# Cluster deposition system for 300 mm wafers

**Who needs it and why**
- Chip makers who coat wafers with oxide and nitride films by plasma-enhanced chemical vapour deposition (PECVD).
- They want several reactors served under one vacuum, with wafers going in and out in closed pods.
- A premium product: output and uptime matter more than purchase price. We plan 60 systems a year.

**Output and process**
- At least 250 wafers an hour with an 80 s deposition.
- Wafers at 250 to 350 °C, process pressure 100 to 1,300 Pa, base pressure 1 Pa.
- Plasma gap settable from 10 to 20 mm.
- Where reactors share a gas supply, their flows match to within 2 %.
- Nothing may touch the film side of a wafer.

**Fixed by the fab**
- Four standard 300 mm pods, docked 900 mm above the floor at a pitch of 505 mm.
- Supply: 208 V three-phase, 250 A, from above.
- Silane, ammonia, nitrous oxide, nitrogen, argon and NF3 (for cleaning) on 1/4 inch face seals.
- Pumps under the floor: KF50 for process, KF40 for roughing.
- Cooling water 4 bar at 20 °C, air 6 bar, purge nitrogen 2 bar.

**Size and mass**
- At most 4,300 long, 2,900 wide and 2,900 mm high with everything shut.
- At most 5,500 kg, without the pumps.

**Safety and service**
- An open reactor or gas enclosure, lost exhaust, a gas alarm or an emergency stop must cut process gas and plasma, even after a single fault.
- An emergency stop within reach at every working place.
- A reactor can be opened for wet cleaning without a hoist.

**Open**
- Layout, wafer handling, materials, processes and suppliers.

**Design reasoning**

## What 250 wafers an hour asks for

With 80 s of deposition and an estimated 20 s to exchange wafers, a reactor gives 3,600/100 = 36 wafers an hour. I need seven reactors, so I look at eight. At 250 an hour, eight leave 8 × 3,600/250 − 100 = 15 s a wafer for cleaning with NF3; whether that is enough has to be tested.

| Layout | Output at 80 s | Verdict |
|---|---|---|
| Eight single reactors on a nine-sided chamber | One robot visit per wafer: 3,600/20 = 180/h | Too slow |
| Three twin reactors and a lock on a square | 6 × 36 = 216/h | Too slow |
| Four twin reactors and a lock on a pentagon | 8 × 36 = 288/h | Chosen |

Two wafers travel side by side, 510 apart. The chamber's flats lie 670 from its axis, so each is 2 × 670 × tan 36° = 974 long and takes a station about 930 wide. The lock fills the fifth side and opens into a filtered front end with the four pod ports.

## Reaching 935 mm without hitting the gates

The wafers' places lie 935 out. A single arm would have to put a coated pair down before fetching the next, so I use two arms, one above the other, each carrying a pair. The shoulders sit 150 behind the axis and the hand is 400 long. That leaves 685 = 2 × 380 × cos 25.7° for two links of 380. 2:1 toothed belts keep each wrist on a straight line.

Folded, the hand sweeps a radius of about 590; the shut gates come in to about 603. The arm motors sit in turret pockets open to room air, behind magnetic-fluid seals, so vacuum sees no motor windings.

The lift has 25 of travel: 12 to change arms, 10 for the hand-off and 3 for an estimated droop. Its bellows pull up with 0.101 × π/4 × 115² ≈ 1,050 N; the drive gives 1,400 N.

The alumina blades carry each wafer on ledges that reach 3 under its edge.

## Ten gates in five corners

A reactor may be at atmosphere while the chamber is pumped, which pushes its gate off the seat: 359 × 63 mm × 0.101 MPa = 2.3 kN. The seal needs an estimated 3.1 kN more. A two-stage air actuator lifts the gate 115, then clamps it with 6.5 kN and locks without air.

A station's two gates span 884. At their full thickness of 32, only 2 × 598 × tan 36° = 869 is free between the neighbouring gates. Their ends are therefore thinned to 18, where 889 is free.

## A reactor whose gap is a lift position

The wafer arrives at 1,245 on three pins, 12 above the lowered susceptor. The susceptor then rises up to 95, to 8 below the shower plate; stopping earlier opens the gap. Under vacuum its bellows pull with 0.101 × π/4 × 72.5² ≈ 420 N, against a drive of 900 N.

The susceptor is cast round its heater. A neck of 28 in the 50 stem holds back heat from the foot. The lift's leg bends slightly under vacuum, so a threaded sleeve levels the slide: 10° of turn moves it 0.028 over 200, or 0.04 across the wafer.

Both reactors share one body, lid and exhaust, with a gas orifice each. These are reamed to 2 mm; an error of 0.01 in diameter changes the area by 1 %. NF3 is broken up in a remote source and enters by a separate inner pipe.

The lid carries both showerheads, matchers and the source. A self-locking jack of 6,000 N on an arm of at least 104 gives 620 N·m and swings it 60°. Lifting it off would need the hoist the brief rules out.

## Gas, power and the stop loop

Each module stands on its own exhausted gas box, so it can be built up before docking. Electric boxes on castors fill the corners between.

Two force-guided relays in series feed the gas valves' pilots. Lid, door, exhaust, alarm and stop contacts drop both. Seven stop buttons serve the four modules, the ports, and the service and cabinet doors. The switches of those two doors only cut the power, and only once the door opens, so each door has a button beside it: at 1,400 on the service door's jamb, and at 2,116 on the cabinet's near side, level with the foot of its door.

## Four pods, one front robot

The outer ports lie 757 from the middle and 590 ahead of the robot's line. A fixed robot would need a reach of √(757² + 590²) = 960. I put it on a track, where links of 200 and a hand of 420 suffice. At 800 mm/s and a lead of 40 the screw turns at 1,200 rpm.

## Pieces, materials and processes at 60 a year

These numbers favour machining from stock and laser-cut sheet. The main exception is the susceptor: 480 a year, with a heater to enclose, justify a gravity die.

| Pieces | Material | Process and what it asks |
|---|---|---|
| Chambers, reactor bodies, lids | Aluminium 6061-T6 | Milling, the large ones on a portal; corner radii for long cutters |
| Gates, arm links, yokes | Aluminium 6061-T6 | Milling |
| Susceptors | Aluminium A356 | Gravity die casting, then turning |
| Electrodes, shower plates | Aluminium 6061-T6 | Turning; 2,791 drilled pores |
| Blades, lift pins, insulators | Alumina | Pressing, firing, grinding |
| Vacuum lines | Stainless 304 | Bending, welding |
| Lift bellows | Stainless 316L | Edge-welding |
| Platform frame | Steel S235 | Sawing, laser cutting, welding |
| Boxes, cabinets, front end | Steel DC01; posts and heavier plates S235 | Laser cutting, bending |
| RF shields | Aluminium 5052 | Laser cutting, bending; bare contact lands |
| Windows, guard panes | Polycarbonate | Routing |

I buy drives, slides, bearings, valves, gauges, generators, matchers, plasma sources, gas sticks, load ports and fan filters.

## Order of building

1. Weld and level the frame; bolt on the chamber with its gates and robot drive.
2. Dock the lock, fit the arms, close the chamber.
3. Build up each module on its gas box, dock it, then add its throttle, foreline and covers. The docking bolts enter blind threads from outside, so none pierces a vacuum wall.
4. Roll in the electric boxes; lay looms and hoses.
5. Dock the front end, then fit ports, doors and panels.
6. Leak test, teach the robots, prove the interlocks.

## Check against the brief

| Target | Verdict |
|---|---|
| 60 a year | Processes chosen for it; not costed |
| 250 wafers/h | Missed: reactors allow 288 before cleaning, but one lock can't keep up, as the sum under the trade-offs shows |
| 250–350 °C | To be tested; 3 kW per susceptor |
| 100–1,300 Pa, base 1 Pa | To be tested |
| Gap 10–20 mm | Met: 8 to beyond 25 |
| Gas share within 2 % | To be tested; orifices reamed for about 1 % |
| Film side untouched | Met: blades, aligner, pins, susceptors and pedestals touch the back |
| Four pods, 900 high, pitch 505 | Met |
| 208 V, 250 A, from above | Enters from above; current to be tested: 80,000/(1.73 × 208) = 222 A with all loads on, but only if the phases are evenly loaded, so the load on each has to be added up |
| Gas, pump, water, air and nitrogen connections | Met: 1/4 inch face seals, KF50, KF40; inlets for the rest |
| 4,300 × 2,900 × 2,900 | Met: 3,855 × 2,540 × about 2,613 at the cable gland |
| 5,500 kg | To be weighed; estimate 4,900 without the second lock and the deeper chamber, whose mass must still be worked out against the 600 left |
| Cut-off after a single fault | Missed: two relays in series, but the gas door, exhaust and gas alarm have only one contact each. Each needs a second, separate one on a channel of its own, for which board and looms need more ways: the board's plug has 50, all taken. The fab has to give the alarm's second contact |
| Stops within reach | Missed at the outer ports: each module, the ports, and the service and cabinet doors have one, but the ports' button is √(757² + 446²) = 879 from the front of an outer port, beyond an arm's reach. The port wall needs one more at each end. The cabinet's, at 2,116, needs a step to stand on, which isn't in the model |
| Opening without a hoist | To be tested; the jack gives 620 N·m, and the moment of the lid's weight is yet to be calculated |

Trade-offs, of which I accept all but the first:
- **One lock and a single-bladed front robot.** At 250 an hour a pair has 29 s. In that time the robot makes six moves by way of the aligner, and the lock must also pump, vent and cool. I expect this, not the reactors, to set the pace. At 29/6 = 4.8 s a move, the four that need the lock open leave it about 10 s for all else, which is too little. So a second lock must go under the first, as the open reactor lids lean over the chamber and leave it no room to grow upward. The chamber's depth, the gates and forelines beneath it, both robots' lifts and the front robot's pace have to be worked out for it.
- **Little height over the upper arm.** Its yoke reaches 1,365.5 with the lift up, under a lid at 1,375. As a round plate of radius 675, the 40 thick lid bows about 3 under vacuum, which leaves about 6.
- **Gates follow a bending rod.** An estimated 0.5 of the wedge's 1.5 spare travel goes on this.
- **Tight access.** A module's side bolts need a long ball-end key, and an electric box must be unplugged and uncoupled before it rolls out.

The model that follows has neither the second contacts, the second lock nor the ports' further stop buttons yet. All hold up its release: the contacts and buttons protect people, and without the lock the system falls short of its output.

design.py (build123d, millimetres) builds the pieces and their assembly, and ends with product, the parts list, where each made piece names the folder of its shop programs. Part 1 of 11:

FILE: design.py
"""Cluster PECVD system for 300 mm wafers: four twin reactors and a load lock round a five-sided handling chamber, with a front end."""
import math
from dataclasses import dataclass
from typing import NamedTuple

from build123d import *


# The origin is on the floor under the vacuum robot, and the front end stands toward +x.
# Each of the five stations has a frame of its own: x outward, y to the right as seen from outside, z from the floor.
UP, DOWN, OUT, IN, RIGHT, LEFT = (0, 0, 1), (0, 0, -1), (1, 0, 0), (-1, 0, 0), (0, 1, 0), (0, -1, 0)
BOTH = (-1, 1)
CUT = Mode.SUBTRACT
PITCH = {3: 0.5, 4: 0.7, 5: 0.8, 6: 1, 8: 1.25, 10: 1.5, 12: 1.75, 16: 2, 20: 2.5}
FINE = {10: 1, 12: 1, 14: 1.5, 16: 1.5, 20: 1.5, 24: 1.5, 36: 1.5}  # ports, sensors and glands
CLEARANCE = {3: 3.4, 4: 4.5, 5: 5.5, 6: 6.6, 8: 9, 10: 11, 12: 13.5}
CAP, BUTTON, FLANGED = "ISO4762", "ISO7380", "flanged socket screw"
SCREW_HEADS = {CAP: {4: (7, 4, 3), 5: (8.5, 5, 4), 6: (10, 6, 5), 8: (13, 8, 6), 10: (16, 10, 8), 12: (18, 12, 10)},  # across, high, key
               BUTTON: {3: (5.7, 1.65, 2), 4: (7.6, 2.2, 2.5), 5: (9.5, 2.75, 3), 6: (10.5, 3.3, 4), 8: (14, 4.4, 5)},
               FLANGED: {6: (16, 6, 5)}}
SQUEEZE, GROOVE_WIDTH, HUG = 0.22, 1.25, 0.2  # of an O-ring's cord; how far it is stretched over the groove's inner wall
SHEET, COLLAR_H, PANEL, TIGHT = 2, 1.8, 1.5, 0.03  # sheet that is tapped and its drawn collars, plain panels, interference of a press fit
EYE_THREAD, LID_EYE_THREAD, PORT_DEPTH = 12, 10, 14  # for eye bolts in the heavy pieces and in the lighter lids; a fitting's tapped port
EYE_DEPTH, LID_EYE_DEPTH, GAUGE_PORT_DEPTH = 28, 24, 18
DEVICE_HOLE, SMALL_HOLE = 20, 8  # takes a button, switch or latch; the small open holes in the panels


def sin(angle):
    return math.sin(math.radians(angle))


def cos(angle):
    return math.cos(math.radians(angle))


def swung(point, angle):
    """A point of the plan, turned about the origin."""
    return (point[0] * cos(angle) - point[1] * sin(angle), point[0] * sin(angle) + point[1] * cos(angle))


def spot(x, y, z, way=UP):
    """A place whose z axis points that way; on an upright face its y axis points up."""
    return Plane((x, y, z), x_dir=OUT if way[2] else (-way[1], way[0], 0), z_dir=way).location


def facet(a, b):
    """The upright face from a to b of the plan, seen from outside: x along it from a, y up from the floor, z outward."""
    return spot(*a, 0, (b[1] - a[1], a[0] - b[0], 0))


def circle_of(d, count, z, way=UP, start=0):
    return [spot(*swung((d / 2, 0), start + 360 * k / count), z, way) for k in range(count)]


def each(outer, *inner):
    """Every inner place in every outer one."""
    return [a * b for a in outer for b in inner]


def oblong(u0, u1, v0, v1, r=0):
    return [(u0, v0, r), (u1, v0, r), (u1, v1, r), (u0, v1, r)]


def centred(width, height, r=0, at=(0, 0)):
    return oblong(at[0] - width / 2, at[0] + width / 2, at[1] - height / 2, at[1] + height / 2, r)


def symmetric(half):
    """A plan outline from its right half, listed from the outside inward."""
    return [(p[0], -p[1], *p[2:]) for p in reversed(half)] + list(half)


def pentagon(flat, r=0):
    return [(*swung((flat / cos(STEP / 2), 0), STEP * (k + 0.5)), r) for k in range(5)]


def hexagon(across):
    return [swung((across / 2 / cos(30), 0), 60 * k) for k in range(6)]


def inset(points, by, r=0):
    """An anticlockwise outline, moved inward."""
    corners = [Vector(*p[:2]) for p in points]
    ways = [(b - a).normalized() for a, b in zip(corners, corners[1:] + corners[:1])]
    moved = [p + Vector(UP).cross(a + b) * (by / (1 + a.dot(b))) for p, a, b in zip(corners, ways[-1:] + ways, ways)]
    return [(p.X, p.Y, r) for p in moved]


def folded(line, t, r=None):
    """The section of a sheet that lies left of the line, bent with an inside radius of r, or else of t."""
    points, near, far, r = [Vector(*p[:2]) for p in line], [], [], r or t
    ways = [(b - a).normalized() for a, b in zip(points, points[1:])]
    for point, before, after in zip(points, ways[:1] + ways, ways + ways[-1:]):
        shift, turn = Vector(UP).cross(before + after) * (t / (1 + before.dot(after))), before.cross(after).Z
        radii = (0, 0) if abs(turn) < 1e-6 else (r + t, r) if turn > 0 else (r, r + t)
        near.append((point.X, point.Y, radii[0]))
        far.append((point.X + shift.X, point.Y + shift.Y, radii[1]))
    return near + far[::-1]


def slots(u0, u1, v0, v1, columns, rows, web):
    """A field of round-ended slots with webs between them."""
    du, dv = (u1 - u0 + web) / columns, (v1 - v0 + web) / rows
    return [oblong(u0 + i * du, u0 + (i + 1) * du - web, v0 + j * dv, v0 + (j + 1) * dv - web, (min(du, dv) - web) / 2) for i in range(columns) for j in range(rows)]


class Screws(NamedTuple):
    """A set of like screws: grip is what they pass through, and each spot lies under a head."""
    standard: str
    d: int
    length: int
    grip: float
    spots: list

    def on(self, *places):
        return self._replace(spots=each(places, *self.spots))

    def within(self, place):
        return self.on(place.inverse())


# ---------------------------------------------------------------- stations and the wafer's path
STEP = 72
STATIONS = [Rot(0, 0, -STEP * k) for k in range(5)]  # the lock, then the four modules
MODULES = STATIONS[1:]
FACE, REACH, TWIN = 670, 935, 255  # the chamber's flats; a wafer's place, outward and to each side
WAFER_D, WAFER_T, WAFER_Z = 300, 0.775, 1245  # wafer 300; its underside on the pins
SLIT_W, SLIT_H, SLIT_R = 348, 52, 12  # slit 300: the round corners lie outside its 336 x 50
PIN_CIRCLE, PIN_START = 250, 90
PIN_SPOTS = circle_of(PIN_CIRCLE, 3, 0, start=PIN_START)
SEATS = [Pos(REACH, side * TWIN, 0) for side in BOTH]
SLIT_SEAL, DOCK_FACE = (centred(SLIT_W + 20 + 2 * TWIN, SLIT_H + 20, SLIT_R + 10), 5), spot(FACE, 0, WAFER_Z, OUT)  # round both slits of a station
SLITS = [centred(SLIT_W, SLIT_H, SLIT_R, (side * TWIN, WAFER_Z)) for side in BOTH]
SLIT_DEPTH, THROAT_DEPTH, THROAT_R = 165, 235, 20  # deep in a station a slit narrows to a throat, which a larger cutter reaches
THROATS = [centred(336, SLIT_H, THROAT_R, (side * TWIN, WAFER_Z)) for side in BOTH]
SLIT_MOUTHS = [spot(FACE, side * TWIN, WAFER_Z, OUT) for side in BOTH]

# ---------------------------------------------------------------- frame and handling chamber
CORNERS = [station * Rot(0, 0, STEP / 2) for station in STATIONS]
FRAME_FLAT, FRAME_Z, FRAME_T, FOOT_R, FOOT_THREAD, FOOT_H = 520, 60, 25, 470, 20, 100
LEG, LEG_WALL, LEG_R, RAIL, RAIL_WALL, RAIL_Z, PAD_T = 80, 4, 570, 50, 3, 600, 15
FRAME_PLAN, FRAME_WINDOW_D, ANCHOR_D, RAIL_SHIFT = pentagon(FRAME_FLAT, 40), 760, 18, 25
PAD_PLAN, LEG_VENT_AT, LEG_VENT_D = oblong(-90, 46, -46, 46, 8), spot(-LEG / 2, 0, 60, IN), 6
CHAMBER_Z, CHAMBER_FLOOR, CHAMBER_TOP, CHAMBER_WALL, CHAMBER_LID_T = 980, 1030, 1375, 40, 40
SEAT = FACE - CHAMBER_WALL
CHAMBER_SEAL = (pentagon(SEAT + 10, 32), 7)
CHAMBER_BOLT = Screws(CAP, 12, 40, PAD_T, [spot(-70, 0, 0, DOWN)])
PADS = each(CORNERS, Pos(LEG_R, 0, CHAMBER_Z - PAD_T))
CHAMBER_LID_SCREWS = Screws(CAP, 10, 45, 28, [spot(FACE - 14, 0, CHAMBER_TOP + 28)]).on(*STATIONS)
# A station is bolted on from outside, out of pockets in its sides and underside, into blind threads: no bolt pierces a vacuum wall.
DOCK_EAR, DOCK_Y, DOCK_R = 20, 450, 8
DOCK_BOLTS = Screws(CAP, 10, 40, DOCK_EAR, [spot(FACE + DOCK_EAR, y, z, OUT) for y, z in ((-DOCK_Y, 1300), (DOCK_Y, 1300), (0, 1182))])
DOCK_POCKET_Y, DOCK_WELL, DOCK_WELL_TOP = DOCK_Y - 12, oblong(FACE + DOCK_EAR, 770, -34, 34, DOCK_R), 1195
BODY_DOCK_POCKET, LOCK_DOCK_POCKET = (oblong(FACE + DOCK_EAR, x, z, 1350, DOCK_R) for x, z in ((810, 1250), (770, 1283)))
KEY_CHANNEL, KEY_CHANNEL_Y = oblong(790, 916, 1286, 1314, DOCK_R), 478  # under the band: a long ball-end key reaches a side bolt past the next module
DOCK_PILOTS, PILOT_D, PILOT_H, PILOT_PLAY = [spot(FACE, side * 200, 1300, IN) for side in BOTH], 20, 5, 0.1  # they put each station on the wafer plane
CHAMBER_PLAN, CHAMBER_ROOM, CHAMBER_LID_PLAN = pentagon(FACE, 10), pentagon(SEAT, 22), pentagon(FACE - 2, 10)
CHAMBER_SUMP, SUMP_TOP = pentagon(SEAT, 27), 1100  # the deepest part has the corners of a larger cutter
CHAMBER_EYES, CHAMBER_LID_EYES = each(CORNERS, Pos(808, 0, CHAMBER_TOP)), circle_of(900, 3, CHAMBER_LID_T, start=60)
VALVE_SEAL = (45, 4)
VALVE_SCREWS = Screws(CAP, 8, 25, 12, circle_of(84, 2, 12))
VENT_THREAD, VENT_BORE, PUMP_BORE = 16, 10, 40
PORT_CORD, PORT_RECESS, PORT_RECESS_DEPTH, PORT_STUD = 2, 5, 1.55, 12  # a gauge's or valve's stud carries an O-ring, which its hexagon squeezes into a recess so much wider than the thread

# ---------------------------------------------------------------- gates, about the middle of the seat
# Shut, a gate lies on its seat, metal to metal. Its clamp gives 6.5 kN against 2.3 kN of pressure and 3.1 kN of seal.
GATE_W, GATE_H, GATE_T, GATE_R, GATE_DROP, GATE_CLAMP = SLIT_W + 26, SLIT_H + 24, 32, 20, 115, 2
GATE_FOLLOW, GATE_GUIDE_PLAY = 0.5, 0.04  # the wedge has 1.5 of travel beyond the seat, and stalls when it has used so much to follow the rod, which bends by 0.36 and rocks by 0.11
GATE_BACK_W, GATE_END_T = 350, 18  # thinner at its ends, where two gates meet in a corner of the chamber
GATE_ROD_X, GATE_ROD_D, GATE_ROD_TOP, GATE_MOUNT = -38, 50, 35, CHAMBER_Z - WAFER_Z
GATE_GUIDE_D, GATE_GUIDE_H = 58, CHAMBER_FLOOR - CHAMBER_Z  # the rod's guide sits in a bore of the floor, which takes the clamp's moment
GATE_BODY, GATE_BODY_H, GATE_BODY_X = 96, 190, -28
GATE_PORTS = [spot(GATE_BODY_X + 22, -GATE_BODY / 2, GATE_MOUNT - z, LEFT) for z in (70, 170)]
GATE_SEAL, DOOR_SEAL = ((centred(SLIT_W + 11 + more, SLIT_H + 11, SLIT_R + 5), 4) for more in (0, 2 * TWIN))
GATE_FACE = spot(0, 0, 0, OUT)
DOVETAIL_D, DOVETAIL_ANGLE, DOVETAIL_ENTRY = 7, 60, 8  # the groove's mouth is 3.4 wide and keeps the cord of 4; the cutter goes in at one end
GATE_RAM_W, GATE_RAM_H, GATE_RAM_LENGTH, GATE_KEY, KEY_PLAY = 20, 50, 27, 3, 0.04  # the flat ram keys into the plate's back and keeps it level
GATE_SCREW = Screws(CAP, 8, 40, GATE_RAM_LENGTH, [spot(GATE_KEY - GATE_T - GATE_RAM_LENGTH, 0, 0, IN)])
GATE_DRIVE_SCREWS = Screws(CAP, 8, 30, 15, [spot(GATE_BODY_X, side * 59, GATE_MOUNT - 15, DOWN) for side in BOTH])
GATES = each(STATIONS, *[Pos(SEAT, side * TWIN, WAFER_Z) for side in BOTH])

# ---------------------------------------------------------------- load lock
LOCK_END, LOCK_HALF, LOCK_Z, LOCK_FLOOR, LOCK_TOP, LOCK_LID_T = 1268, 465, 1165, 1205, 1320, 25
LOCK_PLAN, LOCK_ROOM = oblong(FACE, LOCK_END, -LOCK_HALF, LOCK_HALF, 6), centred(380, 360 + 2 * TWIN, 80)
LOCK_SEAL = (inset(LOCK_ROOM, -12, 92), 5)
LOCK_LID_AT, LOCK_LID_PLAN, LOCK_EYE_DEPTH = Pos(REACH, 0, LOCK_TOP), centred(460, 2 * LOCK_HALF - 10, 110), 16
LOCK_LID_SCREWS = Screws(CAP, 8, 40, LOCK_LID_T, [spot(a * 218, b * 300, LOCK_LID_T) for a in BOTH for b in BOTH])
LOCK_DOOR = Pos(LOCK_END, 0, WAFER_Z) * Rot(0, 0, 180)
DOOR_RAMS = [Pos(0, side * 260) for side in BOTH]  # two clamps give 13 kN against 7 kN of seal, and the door bends by 0.1 between and beyond them
DOOR_DRIVES = each([LOCK_DOOR], *DOOR_RAMS)
GATE_DRIVES = [*GATES, *DOOR_DRIVES]
BRACKET_TOE, BRACKET_FACE, BRACKET_HEEL, BRACKET_T, BRACKET_W = -78, 1, 40, GATE_GUIDE_H, 200
BRACKET_SCREWS = Screws(CAP, 12, 120, 95, [spot(14, side * 84, LOCK_Z - WAFER_Z - 95, DOWN) for side in BOTH])
PEDESTAL_T, PEDESTAL_LIFT, LOCK_PIN_D, LOCK_PIN_ROD, LOCK_PIN_SEAT = 20, 12, 6, 7, 12
PEDESTAL_Z = WAFER_Z + 1 - PEDESTAL_LIFT - PEDESTAL_T
PEDESTAL_D, PEDESTAL_BASE_T, PEDESTAL_ROD_END, CHANNEL_W, CHANNEL_DEPTH = WAFER_D + 6, 9, 135, 7, 6
PEDESTAL_HEAD_D, PEDESTAL_HEAD_T, PEDESTAL_BORE, PEDESTAL_SEAL = 39, 14, 6, (18, 2)  # the pedestal is lowered over the pins and screwed to the rod's head
PEDESTAL_SCREWS = Screws(CAP, 4, 25, 15, circle_of(31, 2, 15, start=90))
LOOP_LEG, LOOP_BEND, LOOP_INNER, LOOP_OUTER, LOOP_TURN = 5, 20, 80, 142, 155  # the double ring of a water channel or a heater
LOOP_ENDS = [(0, side * LOOP_LEG) for side in BOTH]
PEDESTAL_MOUNTS, PEDESTAL_HEAD = each(SEATS, spot(0, 0, LOCK_Z, DOWN)), spot(0, 0, LOCK_Z - PEDESTAL_Z, DOWN)
PUMP_PORTS = [spot(260, 0, CHAMBER_Z, DOWN), spot(REACH - 70, 0, LOCK_Z, DOWN)]
VENT_PORTS = [spot(330, 150, CHAMBER_Z, DOWN), spot(REACH + 90, 50, LOCK_Z, DOWN)]
GAUGE_PORTS = [spot(360, -120, CHAMBER_Z, DOWN), spot(REACH + 90, -50, LOCK_Z, DOWN)]
ROUGHING_D, ROUGHING_BEND, ROUGHING_REACH, ROUGHING_STUB, LINE_WALL, LINE_FOOT, KF_LENGTH = 40, 90, 215, 65, 2, 140, 20
SERVICE_AT, SERVICE_H = Pos(450, 130, FRAME_Z + FRAME_T), 150  # air and nitrogen come in here


# ---------------------------------------------------------------- ball-screw slides and rotary actuators
class Slide(NamedTuple):
    """A slide hangs from z = 0 with its back on x = 0, its motor below; its table is built about the middle of its back."""
    width: int
    depth: int
    length: int
    table: int
    screw: int
    motor: int
    motor_length: int
    bolt: int
    base: int = 5

    def back_screws(self, grip):
        return Screws(CAP, self.bolt, 5 * round(grip / 5) + 10, grip, [spot(-grip, side * (self.width / 2 - 12), z, IN) for side, z in zip(BOTH, (-10, 10 - self.length))])

    def table_screws(self, grip):
        return Screws(CAP, self.bolt, grip + 10, grip, [spot(self.depth + grip, side * (self.width / 2 - 16), side * (self.table / 2 - 12), OUT) for side in BOTH])


SMALL_SLIDE, ROBOT_SLIDE = Slide(60, 33, 220, 70, 10, 40, 125, 6), Slide(86, 46, 180, 100, 15, 60, 150, 8)
LIFT_ANGLE, ROBOT_ANGLE = (152.4, 88.9, 15.875), (203.2, 152.4, 25.4)  # the carriages are cut from rolled angles, 6 x 3 1/2 x 5/8 and 8 x 6 x 1 inch
TURN_D, TURN_H, TURN_FLANGE, HUB_D, HUB_PROUD = 128, 90, 150, 70, 10
TURN_SCREWS = Screws(CAP, 8, 25, 12, circle_of(172, 4, -12, DOWN, 45))
HUB_SPOTS = circle_of(52, 2, 0, start=90)
SERVO_D, SERVO_DEPTH, SERVO_FLANGE, SERVO_TOP = 78, 52, 112, 13
SERVO_SCREWS = Screws(CAP, 4, 16, 8, circle_of(101, 3, 8, start=60))

# ---------------------------------------------------------------- robot arms: each link about its inner joint
# A link is a solid beam under a covered bay for its belt; the heights of a joint's pieces count from that bay's floor.
UPPER_FLOOR, FORE_FLOOR, LINK_BAY, LINK_WALL, LINK_RISE, COVER_THREAD = 36, 20, 14, 4, 19, 3
BELT_PITCH, BELT_LINE, BELT_Z, BELT_W, BELT_T, TOOTH_D, TOOTH_DEPTH = 5, 0.57, 3, 9, 1.7, 3.2, 2.2  # HTD 5M; its cords lie so far outside the pulley
TOOTH_FLARE, TOOTH_TIP_R = 6, 0.5  # the HTD 5M groove: a round root, flanks that open outward, and round tips, 4.2 across the mouth
BIG_TEETH, SMALL_TEETH = 72, 36
BIG_PULLEY, SMALL_PULLEY = (round(teeth * BELT_PITCH / math.pi - 2 * BELT_LINE, 2) for teeth in (BIG_TEETH, SMALL_TEETH))
PULLEY_FOOT, PULLEY_TOP, JOINT_D, JOINT_CIRCLE = BELT_Z - 2, BELT_Z + BELT_W + 1, 56, 43
BIG_ROOM, SMALL_ROOM, COVER_BOSS_D, COVER_SCREW_X = 120, 68, 12, 75
ROLLER_D, ROLLER_X, ROLLER_THROW, ROLLER_THREAD, ROLLER_STUD = 20, 95, 3, 6, 10  # turned on its eccentric, the roller tensions the belt
POST_D, POST_TIGHT, POST_NECK, YOKE_T = 16, 0.04, 24, 14


class Bearing(NamedTuple):
    """A bearing at the height z, and the groove of its circlip, DIN 472."""
    bore: int
    d: int
    width: int
    z: int
    clip_d: int
    clip_t: float

    def top(self):
        return self.z + self.width


ELBOW_BEARING, WRIST_BEARING = Bearing(30, 55, 10, -11, 58, 2), Bearing(20, 36, 8, 5, 38, 1.5)
SHAFT_FIT, SEAT_FIT, POST_SHOULDER = 0.012, -0.016, 3  # m5 and N7
WRIST_FLANGE_D, ELBOW_SKIRT_D, ELBOW_FOOT = BIG_ROOM - 2, SMALL_ROOM - 2, ELBOW_BEARING.z - 5
SHOULDER_SCREWS, ELBOW_SCREWS = (Screws(CAP, d, length, grip, circle_of(JOINT_CIRCLE, 3, grip, start=60)) for d, length, grip in ((6, 35, 22), (5, 25, 15)))
WRIST_SCREWS = Screws(CAP, 4, 16, 9, circle_of(JOINT_CIRCLE, 3, 9))
BLADE_ROOT, BLADE_W, BLADE_T, BLADE_GAP, HAND_OFF = 370, 100, 3.4, 12, 10
BLADE_LAP, BLADE_TIP, BLADE_SLOT, BLADE_CROTCH = 40, 156, 52, -30  # the slot takes the aligner's chuck under the wafer's middle
BLADE_PLAN = symmetric([(BLADE_CROTCH, BLADE_SLOT / 2, 25), (BLADE_TIP, BLADE_SLOT / 2, 3), (BLADE_TIP - 6, BLADE_W / 2, 3), (-BLADE_ROOT, BLADE_W / 2, 12)])
POCKET_D, LEDGE_D, LEDGE_Z, BLADE_WEB = WAFER_D + 1, WAFER_D - 6, 2.5, 2  # wafer pocket 300; on a blade, the wafer lies on ledges under its edge
BLADE_POCKET = [(POCKET_D / 2, LEDGE_Z), (POCKET_D / 2 + BLADE_T - LEDGE_Z, BLADE_T)]
BLADE_Z = WAFER_Z - HAND_OFF / 2 - LEDGE_Z
BLADE_SCREWS = Screws(BUTTON, 4, 12, BLADE_T, [spot(20 - BLADE_ROOT, side * 18, BLADE_T) for side in BOTH])
ARM_Z = BLADE_Z - YOKE_T - UPPER_FLOOR - FORE_FLOOR - 2 * LINK_RISE
TURRET_TOP = ARM_Z - SERVO_TOP
POST_FOOT = SERVO_TOP + SERVO_DEPTH + 13


class Arm(NamedTuple):
    """Two like links; 2:1 belts keep the wrist on a straight line through the shoulder."""
    shoulder: Location
    length: int
    angle: int

    def link(self):
        return self.shoulder * Rot(0, 0, self.angle)

    def elbow(self):
        return self.link() * Pos(self.length, 0, UPPER_FLOOR) * Rot(0, 0, -2 * self.angle)

    def forearm(self):
        return self.elbow() * Pos(0, 0, LINK_RISE)

    def wrist(self):
        return self.forearm() * Pos(self.length, 0, FORE_FLOOR) * Rot(0, 0, self.angle)

    def hand(self):
        return self.wrist() * Pos(0, 0, LINK_RISE)

    def bays(self):
        """The floors of the two belts' bays, each from its large pulley toward its small one."""
        return [self.link() * link_bay(self.length, UPPER_FLOOR), self.forearm() * link_bay(self.length, FORE_FLOOR)]

    def swing(self, stretch):
        """The shoulder's turn that brings the wrist so far ahead of it."""
        return round(math.copysign(math.degrees(math.acos(stretch / 2 / self.length)), self.angle) - self.angle, 2)


def link_bay(length, floor):
    return Pos(0, 0, floor) if floor == UPPER_FLOOR else Pos(length, 0, floor) * Rot(0, 0, 180)


def cover_screws(length):
    return Screws(BUTTON, COVER_THREAD, 8, SHEET, [spot(x, 0, LINK_BAY + SHEET) for x in (COVER_SCREW_X, length - COVER_SCREW_X)])


def belt_line(length, off=0):
    """The way round both pulleys and behind the roller, so far outside the pulleys' tips."""
    wheels = [(Vector(), BIG_PULLEY / 2 + off), (Vector(length, 0), SMALL_PULLEY / 2 + off), (ROLLERS[length].position, off - BELT_T - ROLLER_D / 2)]
    spans = []
    for (a, ra), (b, rb) in zip(wheels, wheels[1:] + wheels[:1]):
        normal = (b - a).normalized().rotate(Axis.Z, -math.degrees(math.acos((ra - rb) / (b - a).length)))
        spans.append(Edge.make_line(a + normal * ra, b + normal * rb))
    wraps = [Edge.make_tangent_arc(before @ 1, before % 1, after @ 0) for before, after in zip(spans[-1:] + spans, spans)]
    return Wire(spans + wraps)


# ---------------------------------------------------------------- vacuum robot
VACUUM_LINK, FOLDED, SHOULDER_X, SHOULDER_Y, RISER, HAND = 380, 82, -150, 60, 115, 400
STEADY_BEARING = Bearing(20, 32, 7, -UPPER_FLOOR - 8, 0, 0)  # 6804, in the riser's top: it takes the belt's pull off the tall pulley's seat
SHOULDERS = [Pos(SHOULDER_X, side * SHOULDER_Y, 0) for side in BOTH]
VACUUM_ARMS = [Arm(SHOULDERS[0] * Pos(0, 0, ARM_Z), VACUUM_LINK, -FOLDED), Arm(SHOULDERS[1] * Pos(0, 0, ARM_Z + RISER), VACUUM_LINK, FOLDED)]
HANGER_H, HANGER_L, HANGER_W = RISER - YOKE_T - BLADE_GAP - BLADE_T, 28, 48
HANGER_SCREWS = Screws(CAP, BLADE_SCREWS.d, 100, BLADE_T + HANGER_H, each([spot(0, 0, BLADE_T, DOWN)], *BLADE_SCREWS.spots))  # up through blade and hanger
TINES = [Pos(HAND, side * TWIN, 0) for side in BOTH]
TURRET_H, ROBOT_FLANGE_T, ROBOT_BELLOWS, ROBOT_CARRIAGE_T, ROBOT_POST_X, ROBOT_POST_T = 68, 20, (130, 100, 70), 25, -176, 20
ROBOT_FLANGE_AT = Pos(0, 0, CHAMBER_Z - ROBOT_FLANGE_T)
DROOP = 3  # of a wafer at full reach, half in links and blade and half in the bearings; the lift takes it up
ROBOT_STROKE = [-BLADE_GAP, HAND_OFF + DROOP]
ROBOT_CARRIAGE_Z = CHAMBER_Z - ROBOT_FLANGE_T - ROBOT_BELLOWS[2] - ROBOT_CARRIAGE_T
COLUMN_H = TURRET_TOP - TURRET_H - ROBOT_CARRIAGE_Z - HUB_PROUD
ROBOT_SEAL, SERVO_SEAL, COLUMN_SEAL = (120, 5), (83, 3), (28, 3)  # the motors' pockets, their leads' ways and the column's bore are open to the room's air
WIRE_WAY_D, WIRE_WAY_LENGTH, WIRE_WAY_Z, WIRE_WAY_RISE = 10, 132, -52, 17  # drilled aslant, from inside each pocket
WIRE_MOUTHS = [spot(0, 0, WIRE_WAY_Z, tuple(shoulder.position)) * Rot(-WIRE_WAY_RISE, 0, 0) * Pos(0, 0, WIRE_WAY_LENGTH) for shoulder in SHOULDERS]
ROBOT_FLANGE_SCREWS = Screws(CAP, 10, 40, ROBOT_FLANGE_T, circle_of(260, 4, 0, DOWN, 45))
ROBOT_SLIDE_AT, ROBOT_TABLE_AT = Pos(ROBOT_POST_X, 0, -55), Pos(ROBOT_POST_X, 0, -50)  # under the flange; under the carriage
COLUMN_SCREWS = Screws(CAP, 8, 200, COLUMN_H + 13, each([Pos(0, 0, COLUMN_H + 13)], *HUB_SPOTS))
COLUMN_BORE, TURRET_ROOF, ROBOT_POST_W, RISER_D = 24, 30, 110, 60
ROBOT_FLANGE_PLAN = symmetric([(115, 115, 22), (-115, 115, 22), (ROBOT_POST_X - ROBOT_POST_T - 10, 66, 8)])
TURRET_LOBE = SERVO_FLANGE / 2 + 4
TURRET_PLAN = symmetric([(48, 45, 35), *[(SHOULDER_X + x, SHOULDER_Y + TURRET_LOBE, TURRET_LOBE) for x in (30, -TURRET_LOBE)]])
YOKE_FRONT = HAND - BLADE_ROOT + BLADE_LAP
YOKE_PLAN = symmetric([(YOKE_FRONT, TWIN + 32, 6), (YOKE_FRONT - BLADE_LAP - 4, TWIN + 32, 10), (-34, SHOULDER_Y + 35, 40)])

# ---------------------------------------------------------------- twin reactor: body, band and lid
FRONT, SIDE, BEVEL, SHIELD_BACK = 1200, 520, 160, 675
BODY_Z, REACTOR_FLOOR, BODY_TOP, BAND_TOP, LID_T, ROOF_TOP, ROOF_T, SHIELD_R = 1165, 1195, 1400, 1420, 50, 1638, 4, 50
LID_TOP = BODY_TOP + LID_T
NOSE = [(FRONT, SIDE - BEVEL), (FRONT - BEVEL, SIDE)]
OCTAGON = symmetric([*NOSE, (SHIELD_BACK + BEVEL, SIDE), (SHIELD_BACK, SIDE - BEVEL)])
BODY_PLAN = inset(symmetric([*NOSE, (740, SIDE), (FACE - PANEL, 465)]), PANEL, 8)
BEVELS = [facet(*OCTAGON[2:4]) * Pos(BEVEL * cos(45), 0), facet(*NOSE) * Pos(BEVEL * cos(45), 0)]
CAVITY_D, LID_BORE, STEM_BORE, SIGHT_Z, SIGHT_THREAD = 412, 390, 60, 1331, 20  # bores
CHOKE_D, CHOKE_Z = 342, 1312  # a ledge round the raised susceptor: the ring duct above it drains through an even slit
WATER_Z, WATER_D, WATER_THREAD = 1180, 10, 14  # two bores from the rear corners meet in the floor
WATER_PORTS = [facet(BODY_PLAN[0][:2], BODY_PLAN[1][:2]) * Pos(26, WATER_Z), facet(BODY_PLAN[6][:2], BODY_PLAN[7][:2]) * Pos(math.dist(*BODY_PLAN[6:]) - 26, WATER_Z)]
WATER_LENGTH = round(WATER_PORTS[1].position.Y / Plane(WATER_PORTS[1]).z_dir.Y + 2 * WATER_D)
EYES = [Pos(1150, -90), Pos(1150, 90), Pos(730, 0)]  # for eye bolts in body and lid
SIGHT_PORTS, SIGHT_KEY, SIGHT_HOLE = [spot(FRONT - PANEL, side * TWIN, SIGHT_Z, OUT) for side in BOTH], 27, 33  # they seal on the body, and the band goes over them
BAND_SCREWS = Screws(BUTTON, 5, 12, PANEL, [s for side, bevel in zip(BOTH, BEVELS) for z in (1220, 1384) for s in (spot(FRONT, side * 195, z, OUT), bevel * Pos(side * 10, z))])
BAND_LINE, BAND_VENT_Z = [(FRONT, 1), *NOSE, (745, SIDE)], (1178, 1183)
BAND_FRONT_VENTS, BAND_BEVEL_VENTS = slots(20, 300, *BAND_VENT_Z, 4, 1, 8), slots(-80, 90, *BAND_VENT_Z, 2, 1, 8)
BAND_HOLES = [spot(FRONT, 332, 1380, OUT), *each(BEVELS[1:], Pos(-90, 1380), Pos(98, 1408))]
SIGHT_BORE, SIGHT_LENGTH = 12, 70
DUCT_X, DUCT_LINE, CLAMP_X = 1007, [(-25, 0), (-25, -40), (25, -40), (25, 0)], 930
DUCT_H, DUCT_NOTCH, DUCT_NOTCH_H = BAND_TOP - BODY_Z - 5, oblong(-30, 0, -26, 0), 52  # the gas hoses leave toward the hinge
CLAMPS = [spot(CLAMP_X, side * SIDE, 1300, (0, side, 0)) for side in BOTH]
CLAMP_W, CLAMP_H, CLAMP_SLIT = 90, 120, 16
CLAMP_BORE, CLAMP_FLARE, CLAMP_FOOT = 66, 10, 6  # the sleeve slides through a smooth bore with rounded mouths
CLAMP_SCREW = Screws(BUTTON, 6, 20, CLAMP_FOOT + PANEL, [spot(0, 0, CLAMP_FOOT)])
LID_SEAL, RING_SEAL, INLET_SEAL, LIFT_SEAL, STEM_SEAL = (425, 5), (400, 4), (62, 4), (70, 4), (38, 3)
HINGE_X, HINGE_Z, HINGE_Y, HINGE_W, HINGE_D, LID_SWING = 704, 1430, 415, 40, 16, 60
HINGES = [Pos(HINGE_X, side * (HINGE_Y + 0.2 + HINGE_W / 2), HINGE_Z) for side in BOTH]
HINGE_PINS = [spot(HINGE_X, side * HINGE_Y, HINGE_Z, (0, side, 0)) for side in BOTH]
HINGE_THREAD, HINGE_THREAD_DEPTH, HINGE_FOOT, HINGE_TOE_T = 12, 28, BODY_TOP - HINGE_Z, 20
HINGE_SECTION = [(-20, HINGE_FOOT), (52, HINGE_FOOT), (52, HINGE_FOOT + HINGE_TOE_T), (20, HINGE_FOOT + HINGE_TOE_T, 6.5), (20, 17, 14), (-20, 17, 14)]
HINGE_SCREW = Screws(CAP, 12, 45, HINGE_TOE_T, [spot(36, 0, HINGE_FOOT + HINGE_TOE_T)])
JACK_X, CLEVIS_H, CLEVIS_PIN, CLEVIS_THREAD, CLEVIS_DEPTH = 815, 28, 12, 16, 26
JACK_WINDOW, CLEVIS_PIN_AT, CLEVIS_PIN_THREAD = oblong(JACK_X - 30, JACK_X + 42, -32, 32, 18), spot(0, -10.1, CLEVIS_H, RIGHT), 10  # the pin screws into one cheek
STRUT_D, STRUT_LENGTH, STRUT_THREAD, STRUT_SOCKET, STRUT_SOCKET_DEPTH = 12, 400, 18, 22, 10  # before work under it, the open lid is let down on a strut that stands in two sockets
STRUT_SOCKET_AT, STRUT_STOWED = Pos(1100, 0, BODY_TOP), Pos(1135, 60, BODY_Z)  # one lid is open at a time; else the strut hangs from a thread under a reactor
SHIELD_PLAY = 2  # the shield lies on the lid's front, and stands so far off it everywhere else
LID_BACK = SHIELD_BACK + SHEET + SHIELD_PLAY
LID_FOOT_PLAN, LID_NECK = inset(OCTAGON, SHEET + SHIELD_PLAY, SHIELD_R), oblong(LID_BACK, 780, -HINGE_Y, HINGE_Y)
LID_PLAN = [(x + SHIELD_PLAY, y - math.copysign(SHIELD_PLAY, y), r) if x > FRONT - BEVEL / 2 else (x, y, r) for x, y, r in LID_FOOT_PLAN]
# The RF comes back from the body through a spiral gasket to the lid, through a finger strip to the shield, and so to the matchers' feet. All their lands are masked and stay bare
RF_GASKET, RF_GASKET_AT = (centred(448, 448 + 2 * TWIN, 223), 3), Pos(REACH, 0, BODY_TOP)
FINGER_W, FINGER_H, FINGER_T, FINGER_PRESS = 12, 10, 0.5, 0.2
HINGE_NOTCHES = [oblong(FACE - 20, 775, *sorted((side * HINGE_Y, side * SIDE)), 10) for side in BOTH]
LID_HEEL = [(HINGE_X + 2, BODY_TOP), (LID_BACK, BODY_TOP + 20)]  # bevelled to swing clear of the body
SWITCH_THREAD, SWITCH_THREAD_DEPTH, LID_SWITCH_AT = 12, 20, Pos(1150, 0, LID_TOP)
HANDLE_AT, HANDLE_T, HANDLE_HALF, HANDLE_BAR, HANDLE_DROP, HANDLE_GRIP = Pos(FRONT, 0, 1434), 32, 172, 10, 80, 14
HANDLE_FACE = [(y, z, r) for z, y, r in symmetric([(-HANDLE_BAR, HANDLE_HALF - HANDLE_GRIP, 7), (-HANDLE_DROP, HANDLE_HALF - HANDLE_GRIP, 3), (-HANDLE_DROP, HANDLE_HALF, 3),
                                                   (HANDLE_BAR, HANDLE_HALF, 4), (HANDLE_BAR, 48, 7), (36, 48, 4)])]
SHIELD_SEAM, FEED_HOLE = REACH - 70, 50
SHIELD_NOTCH = symmetric([(800, 465), (745, SIDE), (FACE, SIDE)])  # clears the hinges
HANDLE_SCREWS = Screws(CAP, 6, 40, 26, [spot(24, side * 110, 0, OUT) for side in BOTH])
SHIELD_SHOULDER, SHIELD_SLOT = 6.5, centred(11, 6.8, 3.4)  # shoulder screws in slots hold the sides down without drawing them in
SHIELD_SCREWS = Screws(BUTTON, 5, 14, SHEET + SHIELD_PLAY, [spot(880, side * SIDE, 1436, (0, side, 0)) for side in BOTH])
SHIELD_FACE, SHIELD_HOLES = spot(FRONT, 0, 1542, OUT), [spot(900, side * SIDE, 1612, (0, side, 0)) for side in BOTH]
LOUVRES = [(side * y, 32 * row) for side in BOTH for y in (58, 222) for row in range(-2, 3)]
LOUVRE_L, LOUVRE_W, MESH_PLAN, MESH_HOLE, MESH_STEPS = 82, 10, centred(550, 160), 3, range(-32, 33, 8)
SCREEN_SCREWS = Screws(BUTTON, 5, 8, SHEET, [spot(side * 123, 15, 0) for side in BOTH])

# ---------------------------------------------------------------- showerhead, about the reactor's axis on top of the lid
SHOWER_Z, SHOWER_T, SHOWER_D, PLENUM_D, SPREADER_T = 1336 - LID_TOP, 12, 369, 330, 8
RING_D, RING_T, ELECTRODE_TOP, INLET_D, INLET_H, INNER_PIPE_D, GAS_OFFSET = 420, 10, 25, 84, 35, 32, 24
SPREADER_Z, SPREADER_HOLE, SPREADER_HOLES = SHOWER_Z + SHOWER_T + 8, 12, circle_of(120, 4, 0) + circle_of(260, 8, 0)
PIPE_BORE, GAS_DROP_D, INLET_ROOM_D, INLET_ROOM_H, SOURCE_BORE = 24, 6, 56, 23, 30
PIPE_HOLE, PIPE_END, SPREADER_D = INNER_PIPE_D + 0.2, SPREADER_Z - ELECTRODE_TOP, PLENUM_D - 0.3
RING_BORE, RING_OUTSIDE = SHOWER_D + 2, [((LID_BORE - 0.5) / 2, SHOWER_Z + 4), ((LID_BORE - 0.5) / 2, 0), (RING_D / 2, 0), (RING_D / 2, RING_T)]
SHOWER_SCREWS = Screws(CAP, 5, 16, 6, circle_of(349, 3, SHOWER_Z + 6, DOWN))
RING_SCREWS = Screws(FLANGED, 6, 50, 37, circle_of(446, 3, 37, start=60))
PORE_D, PORE_PITCH, PORE_RINGS, PORE_SKIP, PORE_LENGTH = 1, 5, 30, 5, 10  # ring n has 6 n pores
PLENUM_STEP, PLENUM_ROOF = SPREADER_Z + SPREADER_T + 0.1, SPREADER_Z + SPREADER_T + 8
ELECTRODE_OUTSIDE = [(SHOWER_D / 2, SHOWER_Z + SHOWER_T), (SHOWER_D / 2, RING_T), (RING_D / 2, RING_T), (RING_D / 2, ELECTRODE_TOP)]
WELL_FLOOR, COIL_R, COIL_TUBE, COIL_DEPTH = PLENUM_ROOF + 22, 150, 10, 8  # a turn of water tube is rolled into a groove in the electrode's back
COIL_GROOVE = oblong(COIL_R - COIL_TUBE / 2, COIL_R + COIL_TUBE / 2, WELL_FLOOR - COIL_DEPTH, WELL_FLOOR)
FEED_X, FEED_D, FEED_PIN, FEED_KEY, FEED_THREAD, FEED_STUD = 181, 12, 30, 14, 8, 10
PROBE_AT, PROBE_D, PROBE_DEPTH = Pos(-176, 0, ELECTRODE_TOP), 3, 24  # for a fibre-optic thermometer, which the RF doesn't disturb
ELECTRODE_WELL = [(168, ELECTRODE_TOP), (168, WELL_FLOOR + 6), (162, WELL_FLOOR), (INLET_D / 2 + 6, WELL_FLOOR), (INLET_D / 2, WELL_FLOOR + 6), (INLET_D / 2, ELECTRODE_TOP)]
ELECTRODE_INSIDE = [(24, ELECTRODE_TOP), (24, PLENUM_ROOF), (158, PLENUM_ROOF), (158, PLENUM_STEP), (PLENUM_D / 2, PLENUM_STEP), (PLENUM_D / 2, SHOWER_Z + SHOWER_T)]
SHOWER_OUTSIDE = [(SHOWER_D / 2, SHOWER_Z), (SHOWER_D / 2, SHOWER_Z + SHOWER_T), (PLENUM_D / 2 - 0.1, SHOWER_Z + SHOWER_T), (PLENUM_D / 2 - 0.1, SPREADER_Z - 1), (PLENUM_D / 2 - 1, SPREADER_Z)]
SHOWER_WELL = [(158, SPREADER_Z), (158, SHOWER_Z + PORE_LENGTH), (0, SHOWER_Z + PORE_LENGTH)]
CLAMP_RING_OUTSIDE = [(RING_D / 2 + 25, 0), (RING_D / 2 + 25, RING_SCREWS.grip)]
CLAMP_RING_INSIDE = [(RING_D / 2 - 12, RING_SCREWS.grip), (RING_D / 2 - 12, ELECTRODE_TOP), (RING_D / 2 + 0.5, ELECTRODE_TOP), (RING_D / 2 + 0.5, 1), (RING_D / 2 + 1.5, 0)]
HEADS = each(SEATS, Pos(0, 0, LID_TOP))
MANIFOLD_AT, MANIFOLD_H, MANIFOLD_END, GALLERY_D = Pos(REACH, 0, LID_TOP + ELECTRODE_TOP + INLET_H), 70, 300, 36
MANIFOLD_SCREWS = Screws(CAP, 8, 120, 105, [spot(side * 45, 0, 45) for side in BOTH])
MANIFOLD_HALF, MANIFOLD_ARM, GALLERY_Z, GAS_WAY_Z = 58, SIDE - 4, 45, 16  # its arm reaches the shield's left wall, where the gas valve is bolted to it: no tube or fitting lies under the shield
MANIFOLD_PLAN = [(-MANIFOLD_HALF, MANIFOLD_END, 12), (-MANIFOLD_HALF, -MANIFOLD_END, 12), (-4, -MANIFOLD_END, 12), (-4, -MANIFOLD_ARM, 2), (70, -MANIFOLD_ARM, 2), (70, MANIFOLD_END, 12)]
GALLERY_MOUTH, PLUG_T, CLEANING_OFFSET = spot(0, MANIFOLD_END, GALLERY_Z, RIGHT), 8, 44
GAS_MOUTH, CLEANING_MOUTH = (spot(x, -MANIFOLD_ARM, GAS_WAY_Z, LEFT) for x in (GAS_OFFSET, CLEANING_OFFSET))
SOURCE_INLET = (CLEANING_OFFSET, -45)  # the cleaning gas rises into the plasma source through its sealed base
GALLERY_LENGTH, GAS_WAY_D, GAS_PORT_RECESS = MANIFOLD_END + TWIN + 14, 10, PORT_RECESS + 2
GAS_WAYS = [(GAS_WAY_D, MANIFOLD_ARM + TWIN + 5, GAS_MOUTH), (GAS_DROP_D, MANIFOLD_ARM + SOURCE_INLET[1] + 5, CLEANING_MOUTH)]  # diameter, length, mouth
ORIFICE_D, GAS_RING_DEPTH = 2, 3  # two like reamed orifices share the process gas out; under each, a ring groove finds the insulator's hole however that is turned
SOURCE_PLAN, SOURCE_H = oblong(-225, 50, -62, 62, 6), 205
SOURCE_SCREWS = Screws(CAP, 8, 25, 12, [spot(side * 36, side * 76, 12) for side in BOTH])

# ---------------------------------------------------------------- matchers, about the reactor's axis on the roof
MATCHER_BACK, MATCHER_FRONT, MATCHER_HALF, MATCHER_H, TUNER_H, FAN_Z, FAN = -235, 212, 130, 200, 74, 88, 150
MATCHERS = each(SEATS, Pos(0, 0, ROOF_TOP))
LATCHES = [Pos(140, side * MATCHER_HALF, 0) * Rot(0, 0, side * 90) for side in BOTH]
LATCH_THREAD, LATCH_SPOTS = 6, [latch * Pos(22, 0) for latch in LATCHES]
GAS_VALVE_AT = spot(985, -SIDE - 3, 1496, LEFT)
GAS_VALVE_INLETS, WELD_END = [spot(-25, v, 10, IN) for v in (-30, 0)], 20  # weld end 9.53, with room for the orbital head
GAS_VALVE_PORTS = [(d, GAS_VALVE_AT.inverse() * MANIFOLD_AT * mouth) for d, _, mouth in GAS_WAYS]

GAS_VALVE_PAD, GAS_VALVE_FLANGE, (_, GAS_VALVE_ROW, GAS_VALVE_FOOT) = oblong(-50, 16, 20, 40, 4), 10, GAS_VALVE_PORTS[0][1].position  # the pad passes through a window in the shield
GAS_VALVE_SCREWS = Screws(CAP, 6, 30, GAS_VALVE_FLANGE - GAS_VALVE_FOOT, [spot(u, GAS_VALVE_ROW, GAS_VALVE_FLANGE) for u in (-43, 9)])

# ---------------------------------------------------------------- susceptor lift, about the reactor's axis under the body
SUSCEPTOR_D, SUSCEPTOR_T, STEM_D, STROKE, PIN_PROUD, PIN_D, PIN_SEAT = 330, 30, 50, 95, 12, 4, 8
LIFT_FLANGE_T, LIFT_BELLOWS, LIFT_PLATE_T, LIFT_POST_X, LIFT_POST_T = 23, (85, 60, 164), 15, -128, 25
PIN_LENGTH, PIN_HOLE = WAFER_Z - REACTOR_FLOOR, PIN_D + 0.2
WEIGHT_D, WEIGHT_T, WEIGHT_Z, PIN_NECK = 130, 3, 2, 3  # the weight hangs on the three pins, so that none sticks
FORK_W, FORK_SLOT, FORK_LENGTH, FORK_END = 10, PIN_NECK + 0.2, 50, PIN_CIRCLE / 2 + 8  # radial slots let the hot susceptor grow
PIN_FOOT = [(PIN_D / 4, 0), (PIN_D / 2, WEIGHT_Z - 0.4), (PIN_D / 2, WEIGHT_Z), (PIN_NECK / 2, WEIGHT_Z), (PIN_NECK / 2, WEIGHT_Z + WEIGHT_T + 0.2), (PIN_D / 2, WEIGHT_Z + WEIGHT_T + 0.2)]
PIN_PROFILE = [*PIN_FOOT, (PIN_D / 2, PIN_LENGTH - (PIN_SEAT - PIN_D) / 2), (PIN_SEAT / 2 - 0.5, PIN_LENGTH - 0.5), (PIN_SEAT / 2 - 0.5, PIN_LENGTH)]  # it hangs flush in its countersink
LIFT_POST_W, LIFT_BEND, LIFT_CARRIAGE_W = 126, 50, 96
LIFT_FLANGE_PLAN = symmetric([(60, LIFT_POST_W / 2, 45), (-70, LIFT_POST_W / 2)])
STEM_NECK_D, STEM_NECK = 28, (20, 205)  # the neck lets 105 W down to the foot, which the carriage's water holds near 105 degrees
COOLING_BORE, COOLING_THREAD, COOLING_PORTS = 6, 10, [spot(-24, side * LIFT_CARRIAGE_W / 2, -LIFT_PLATE_T / 2, (0, side, 0)) for side in BOTH]
LIFTS = each(SEATS, Pos(0, 0, BODY_Z))
STEM_FOOT = Pos(0, 0, -LIFT_FLANGE_T - LIFT_BELLOWS[2])
SUSCEPTOR_H = WAFER_Z - PIN_PROUD - BODY_Z + LIFT_FLANGE_T + LIFT_BELLOWS[2]
LIFT_SLIDE_AT, LIFT_TABLE_AT = Pos(LIFT_POST_X, 0, -75), Pos(LIFT_POST_X, 0, -50)  # under the body; under the stem's foot
LIFT_SCREWS = Screws(CAP, 6, 35, LIFT_FLANGE_T, circle_of(104, 3, -LIFT_FLANGE_T, DOWN, 60))
# The susceptor is levelled under vacuum. A threaded sleeve pushes the slide's top off the leg, 0.04 across the wafer for 10 degrees; the play of the screw within it lets the slide lean sideways.
LEVEL_THREAD, LEVEL_BORE, LEVEL_HEAD = 12, 7, 15
LIFT_SLIDE_SCREW, LEVEL_SCREW = (kind._replace(spots=[kind.spots[k]]) for k, kind in ((1, SMALL_SLIDE.back_screws(LIFT_POST_T)), (0, SMALL_SLIDE.back_screws(LIFT_POST_T + LEVEL_HEAD))))
LEVEL_SLEEVE_AT = LIFT_SLIDE_AT * LEVEL_SCREW.spots[0] * Pos(0, 0, -LEVEL_HEAD)
STEM_SCREWS = Screws(CAP, 5, 25, LIFT_PLATE_T, circle_of(30, 2, -LIFT_PLATE_T, DOWN))
HEATER_W, HEATER_Z, HEATER_HEAD, HEATER_TAIL = 6, SUSCEPTOR_H - 18, 20, 40
SUSCEPTOR_BACK = [(STEM_D / 2 - 1, 0), (STEM_D / 2, 1), (STEM_D / 2, SUSCEPTOR_H - SUSCEPTOR_T, 4), (SUSCEPTOR_D / 2, SUSCEPTOR_H - SUSCEPTOR_T)]
SUSCEPTOR_FACE = [(SUSCEPTOR_D / 2, SUSCEPTOR_H + 1, 1), (POCKET_D / 2, SUSCEPTOR_H + 1), (POCKET_D / 2, SUSCEPTOR_H), (0, SUSCEPTOR_H)]

# ---------------------------------------------------------------- exhaust, and what hangs under the body
EXHAUST_AT, EXHAUST_H, EXHAUST_WELL, EXHAUST_PORT_Y = Pos(1030, 0, BODY_Z), 50, 44, 115
STACK_X, STACK_Y, THROTTLE_H, OUTLET_Z, FORELINE_D = 1000, 550, 110, 720, 50
THROTTLE_AT = Pos(STACK_X, STACK_Y, BODY_Z - EXHAUST_H)
EXHAUST_PORTS = [Pos(0, side * EXHAUST_PORT_Y) for side in BOTH]
EXHAUST_GAP, EXHAUST_BORE, EXHAUST_PLUG, EXHAUST_W, EXHAUST_PAD = 2, 34, 36, 66, 110  # it touches the cooled body only with two lands; a screw plug opens it for rodding
EXHAUST_MOUTH, CARTRIDGE_AT = (spot(x, -150, -(EXHAUST_H + EXHAUST_GAP) / 2, LEFT) for x in (0, 40))
EXHAUST_LANDS = [[(x, y + side * EXHAUST_PORT_Y, 8 if y > 0 > x * side else r) for x, y, r in centred(64, 64, 31)] for side in BOTH]  # one corner reaches out under a screw
CARTRIDGE_D, CARTRIDGE_LENGTH, CARTRIDGE_THREAD, CARTRIDGE_RIB = 10, 560, 14, (52, 430)  # its heater gives 800 W against about 550 W of loss at 120 degrees
EXHAUST_LENGTH, CARTRIDGE_BORE = STACK_Y + 15 - EXHAUST_MOUTH.position.Y, CARTRIDGE_LENGTH + 5
EXHAUST_SCREWS = Screws(CAP, 6, 65, EXHAUST_H, [spot(x, y, -EXHAUST_H, DOWN) for x, y in ((24, 24 - EXHAUST_PORT_Y), (-24, 24 + EXHAUST_PORT_Y))])
STACK_SCREWS = Screws(CAP, 8, 140, THROTTLE_H + 15, [spot(side * 42, side * 42, -THROTTLE_H - 15, DOWN) for side in BOTH])
FORELINE_FOOT, FORELINE_BEND = (560, 230, LINE_FOOT), 150
FORELINE_WAY = Vector(FORELINE_FOOT[0] - STACK_X, FORELINE_FOOT[1] - STACK_Y).normalized()
OUTLET_AT, OUTLET_REACH = Pos(STACK_X, STACK_Y, OUTLET_Z), 110
PROCESS_GAUGE_AT = spot(1060, -350, BODY_Z, DOWN)
PRESSURE_SWITCH_AT, PRESSURE_SWITCH_H = spot(850, 140, BODY_Z, DOWN), 90
GUARD_AT, TERMINAL_AT = Pos(793, -450, BODY_Z), Pos(960, -430, BODY_Z)
SIDE_GUARD_SCREW = Screws(BUTTON, 6, 12, SHEET, [spot(0, 20, -SHEET, DOWN)])
TERMINAL_SCREW = Screws(BUTTON, 6, 12, SHEET, [spot(0, 45, -SHEET, DOWN)])
PILOTS = [spot(x, y, -285, DOWN) for y in (-12, 12) for x in range(-49, 50, 14)]

# ---------------------------------------------------------------- front panel and its cover
PANEL_X, PANEL_LEFT, PANEL_RIGHT, PANEL_Z, PANEL_TOP = 1195, -320, 292, 683, 1148
COVER_LINE, COVER_Z, COVER_TOP, COVER_R = [(PANEL_X + SHEET, -210), (PANEL_X + SHEET, 330), (1073, 498)], 822, 1155, 150
PANEL_RETURN, WING_HOLE, WING_PITCH = 22, 6, 10
WING_HOLES = [(u, v) for u in range(14, 185, WING_PITCH) for v in range(COVER_Z + 26, COVER_TOP - 20, WING_PITCH)]
GAS_TOP, PORTAL_T, POST_W = 675, 20, 40
POST_YS = (PANEL_LEFT + 2 * SHEET + POST_W / 2, 130)
PORTAL_X, (PORTAL_LEFT, PORTAL_RIGHT) = PANEL_X - SHEET - PORTAL_T, (y + side * POST_W / 2 for side, y in zip(BOTH, POST_YS))
PORTAL_FACE = [(PORTAL_LEFT, GAS_TOP), (PORTAL_LEFT + POST_W, GAS_TOP), (PORTAL_LEFT + POST_W, BODY_Z - POST_W, 30), (PORTAL_RIGHT - POST_W, BODY_Z - POST_W, 30),
               (PORTAL_RIGHT - POST_W, GAS_TOP), (PORTAL_RIGHT, GAS_TOP), (PORTAL_RIGHT, BODY_Z), (PORTAL_LEFT, BODY_Z)]
PANEL_SCREWS = Screws(BUTTON, 5, 10, SHEET, [spot(PANEL_X, y + 5, z, OUT) for y, z in zip(POST_YS, (1010, 698))])
PORTAL_SCREW = Screws(CAP, 10, 60, POST_W, [spot(PORTAL_X + PORTAL_T / 2, 0, BODY_Z - POST_W, DOWN)])
REAR_POST_AT, REAR_POST_D, REAR_POST_SEAT = Pos(748, 60), 30, 10  # the reactor stands on the portal and on this post
STOP_AT = spot(PANEL_X, -304, 1108, OUT)

# ---------------------------------------------------------------- gas boxes and electric boxes
SKIRT, SKIRT_Z, BOX_BACK, GAS_PLATE_T, ELECTRIC_TOP = 1190, 20, 720, 10, 655
GAS_PLAN = [(SKIRT, 170), (BOX_BACK, 130), (BOX_BACK, -280), (SKIRT, -320)]
GAS_FEET = [Pos(1140, -280), Pos(1140, 140), Pos(760, -255), Pos(760, 108)]
GAS_FACE, AIR_SLOT = spot(SKIRT, 0, 0, OUT), (9, 46, 4)
GAS_DOOR_SLOTS = [centred(*AIR_SLOT, (GAS_PLAN[0][1] - 11, v)) for v in (62, 374)]
GAS_FRONT_SLOTS = [centred(14, *AIR_SLOT[1:], (GAS_PLAN[0][1] - 17, v)) for v in (62, 374)]  # behind the door's
GAS_BACK_SLOTS = slots(-160, 160, 245, 275, 3, 2, 14)  # air comes in above the header and sweeps down over the lines
GAS_OPENING, HATCH_LAP = oblong(-250, GAS_PLAN[0][1] - 36, 85, 615, 10), 32
EXTRACT_AT, EXTRACT_D, SUPPLY_HOLE_D = (960, -75), 100, 24
EXTRACT_THREAD, EXTRACT_SPOTS, EXTRACT_SWITCH_AT = 6, each([Pos(*EXTRACT_AT)], *circle_of(130, 4, 0, start=45)), Pos(850, -130, GAS_TOP)  # for the flange of the fab's duct
GAS_DOOR_SCREWS = Screws(BUTTON, 5, 10, SHEET, [spot(u, v, SHEET) for u in (-196, 123) for v in (45, 640)])
HATCH = (-312, -24, 126, 555)
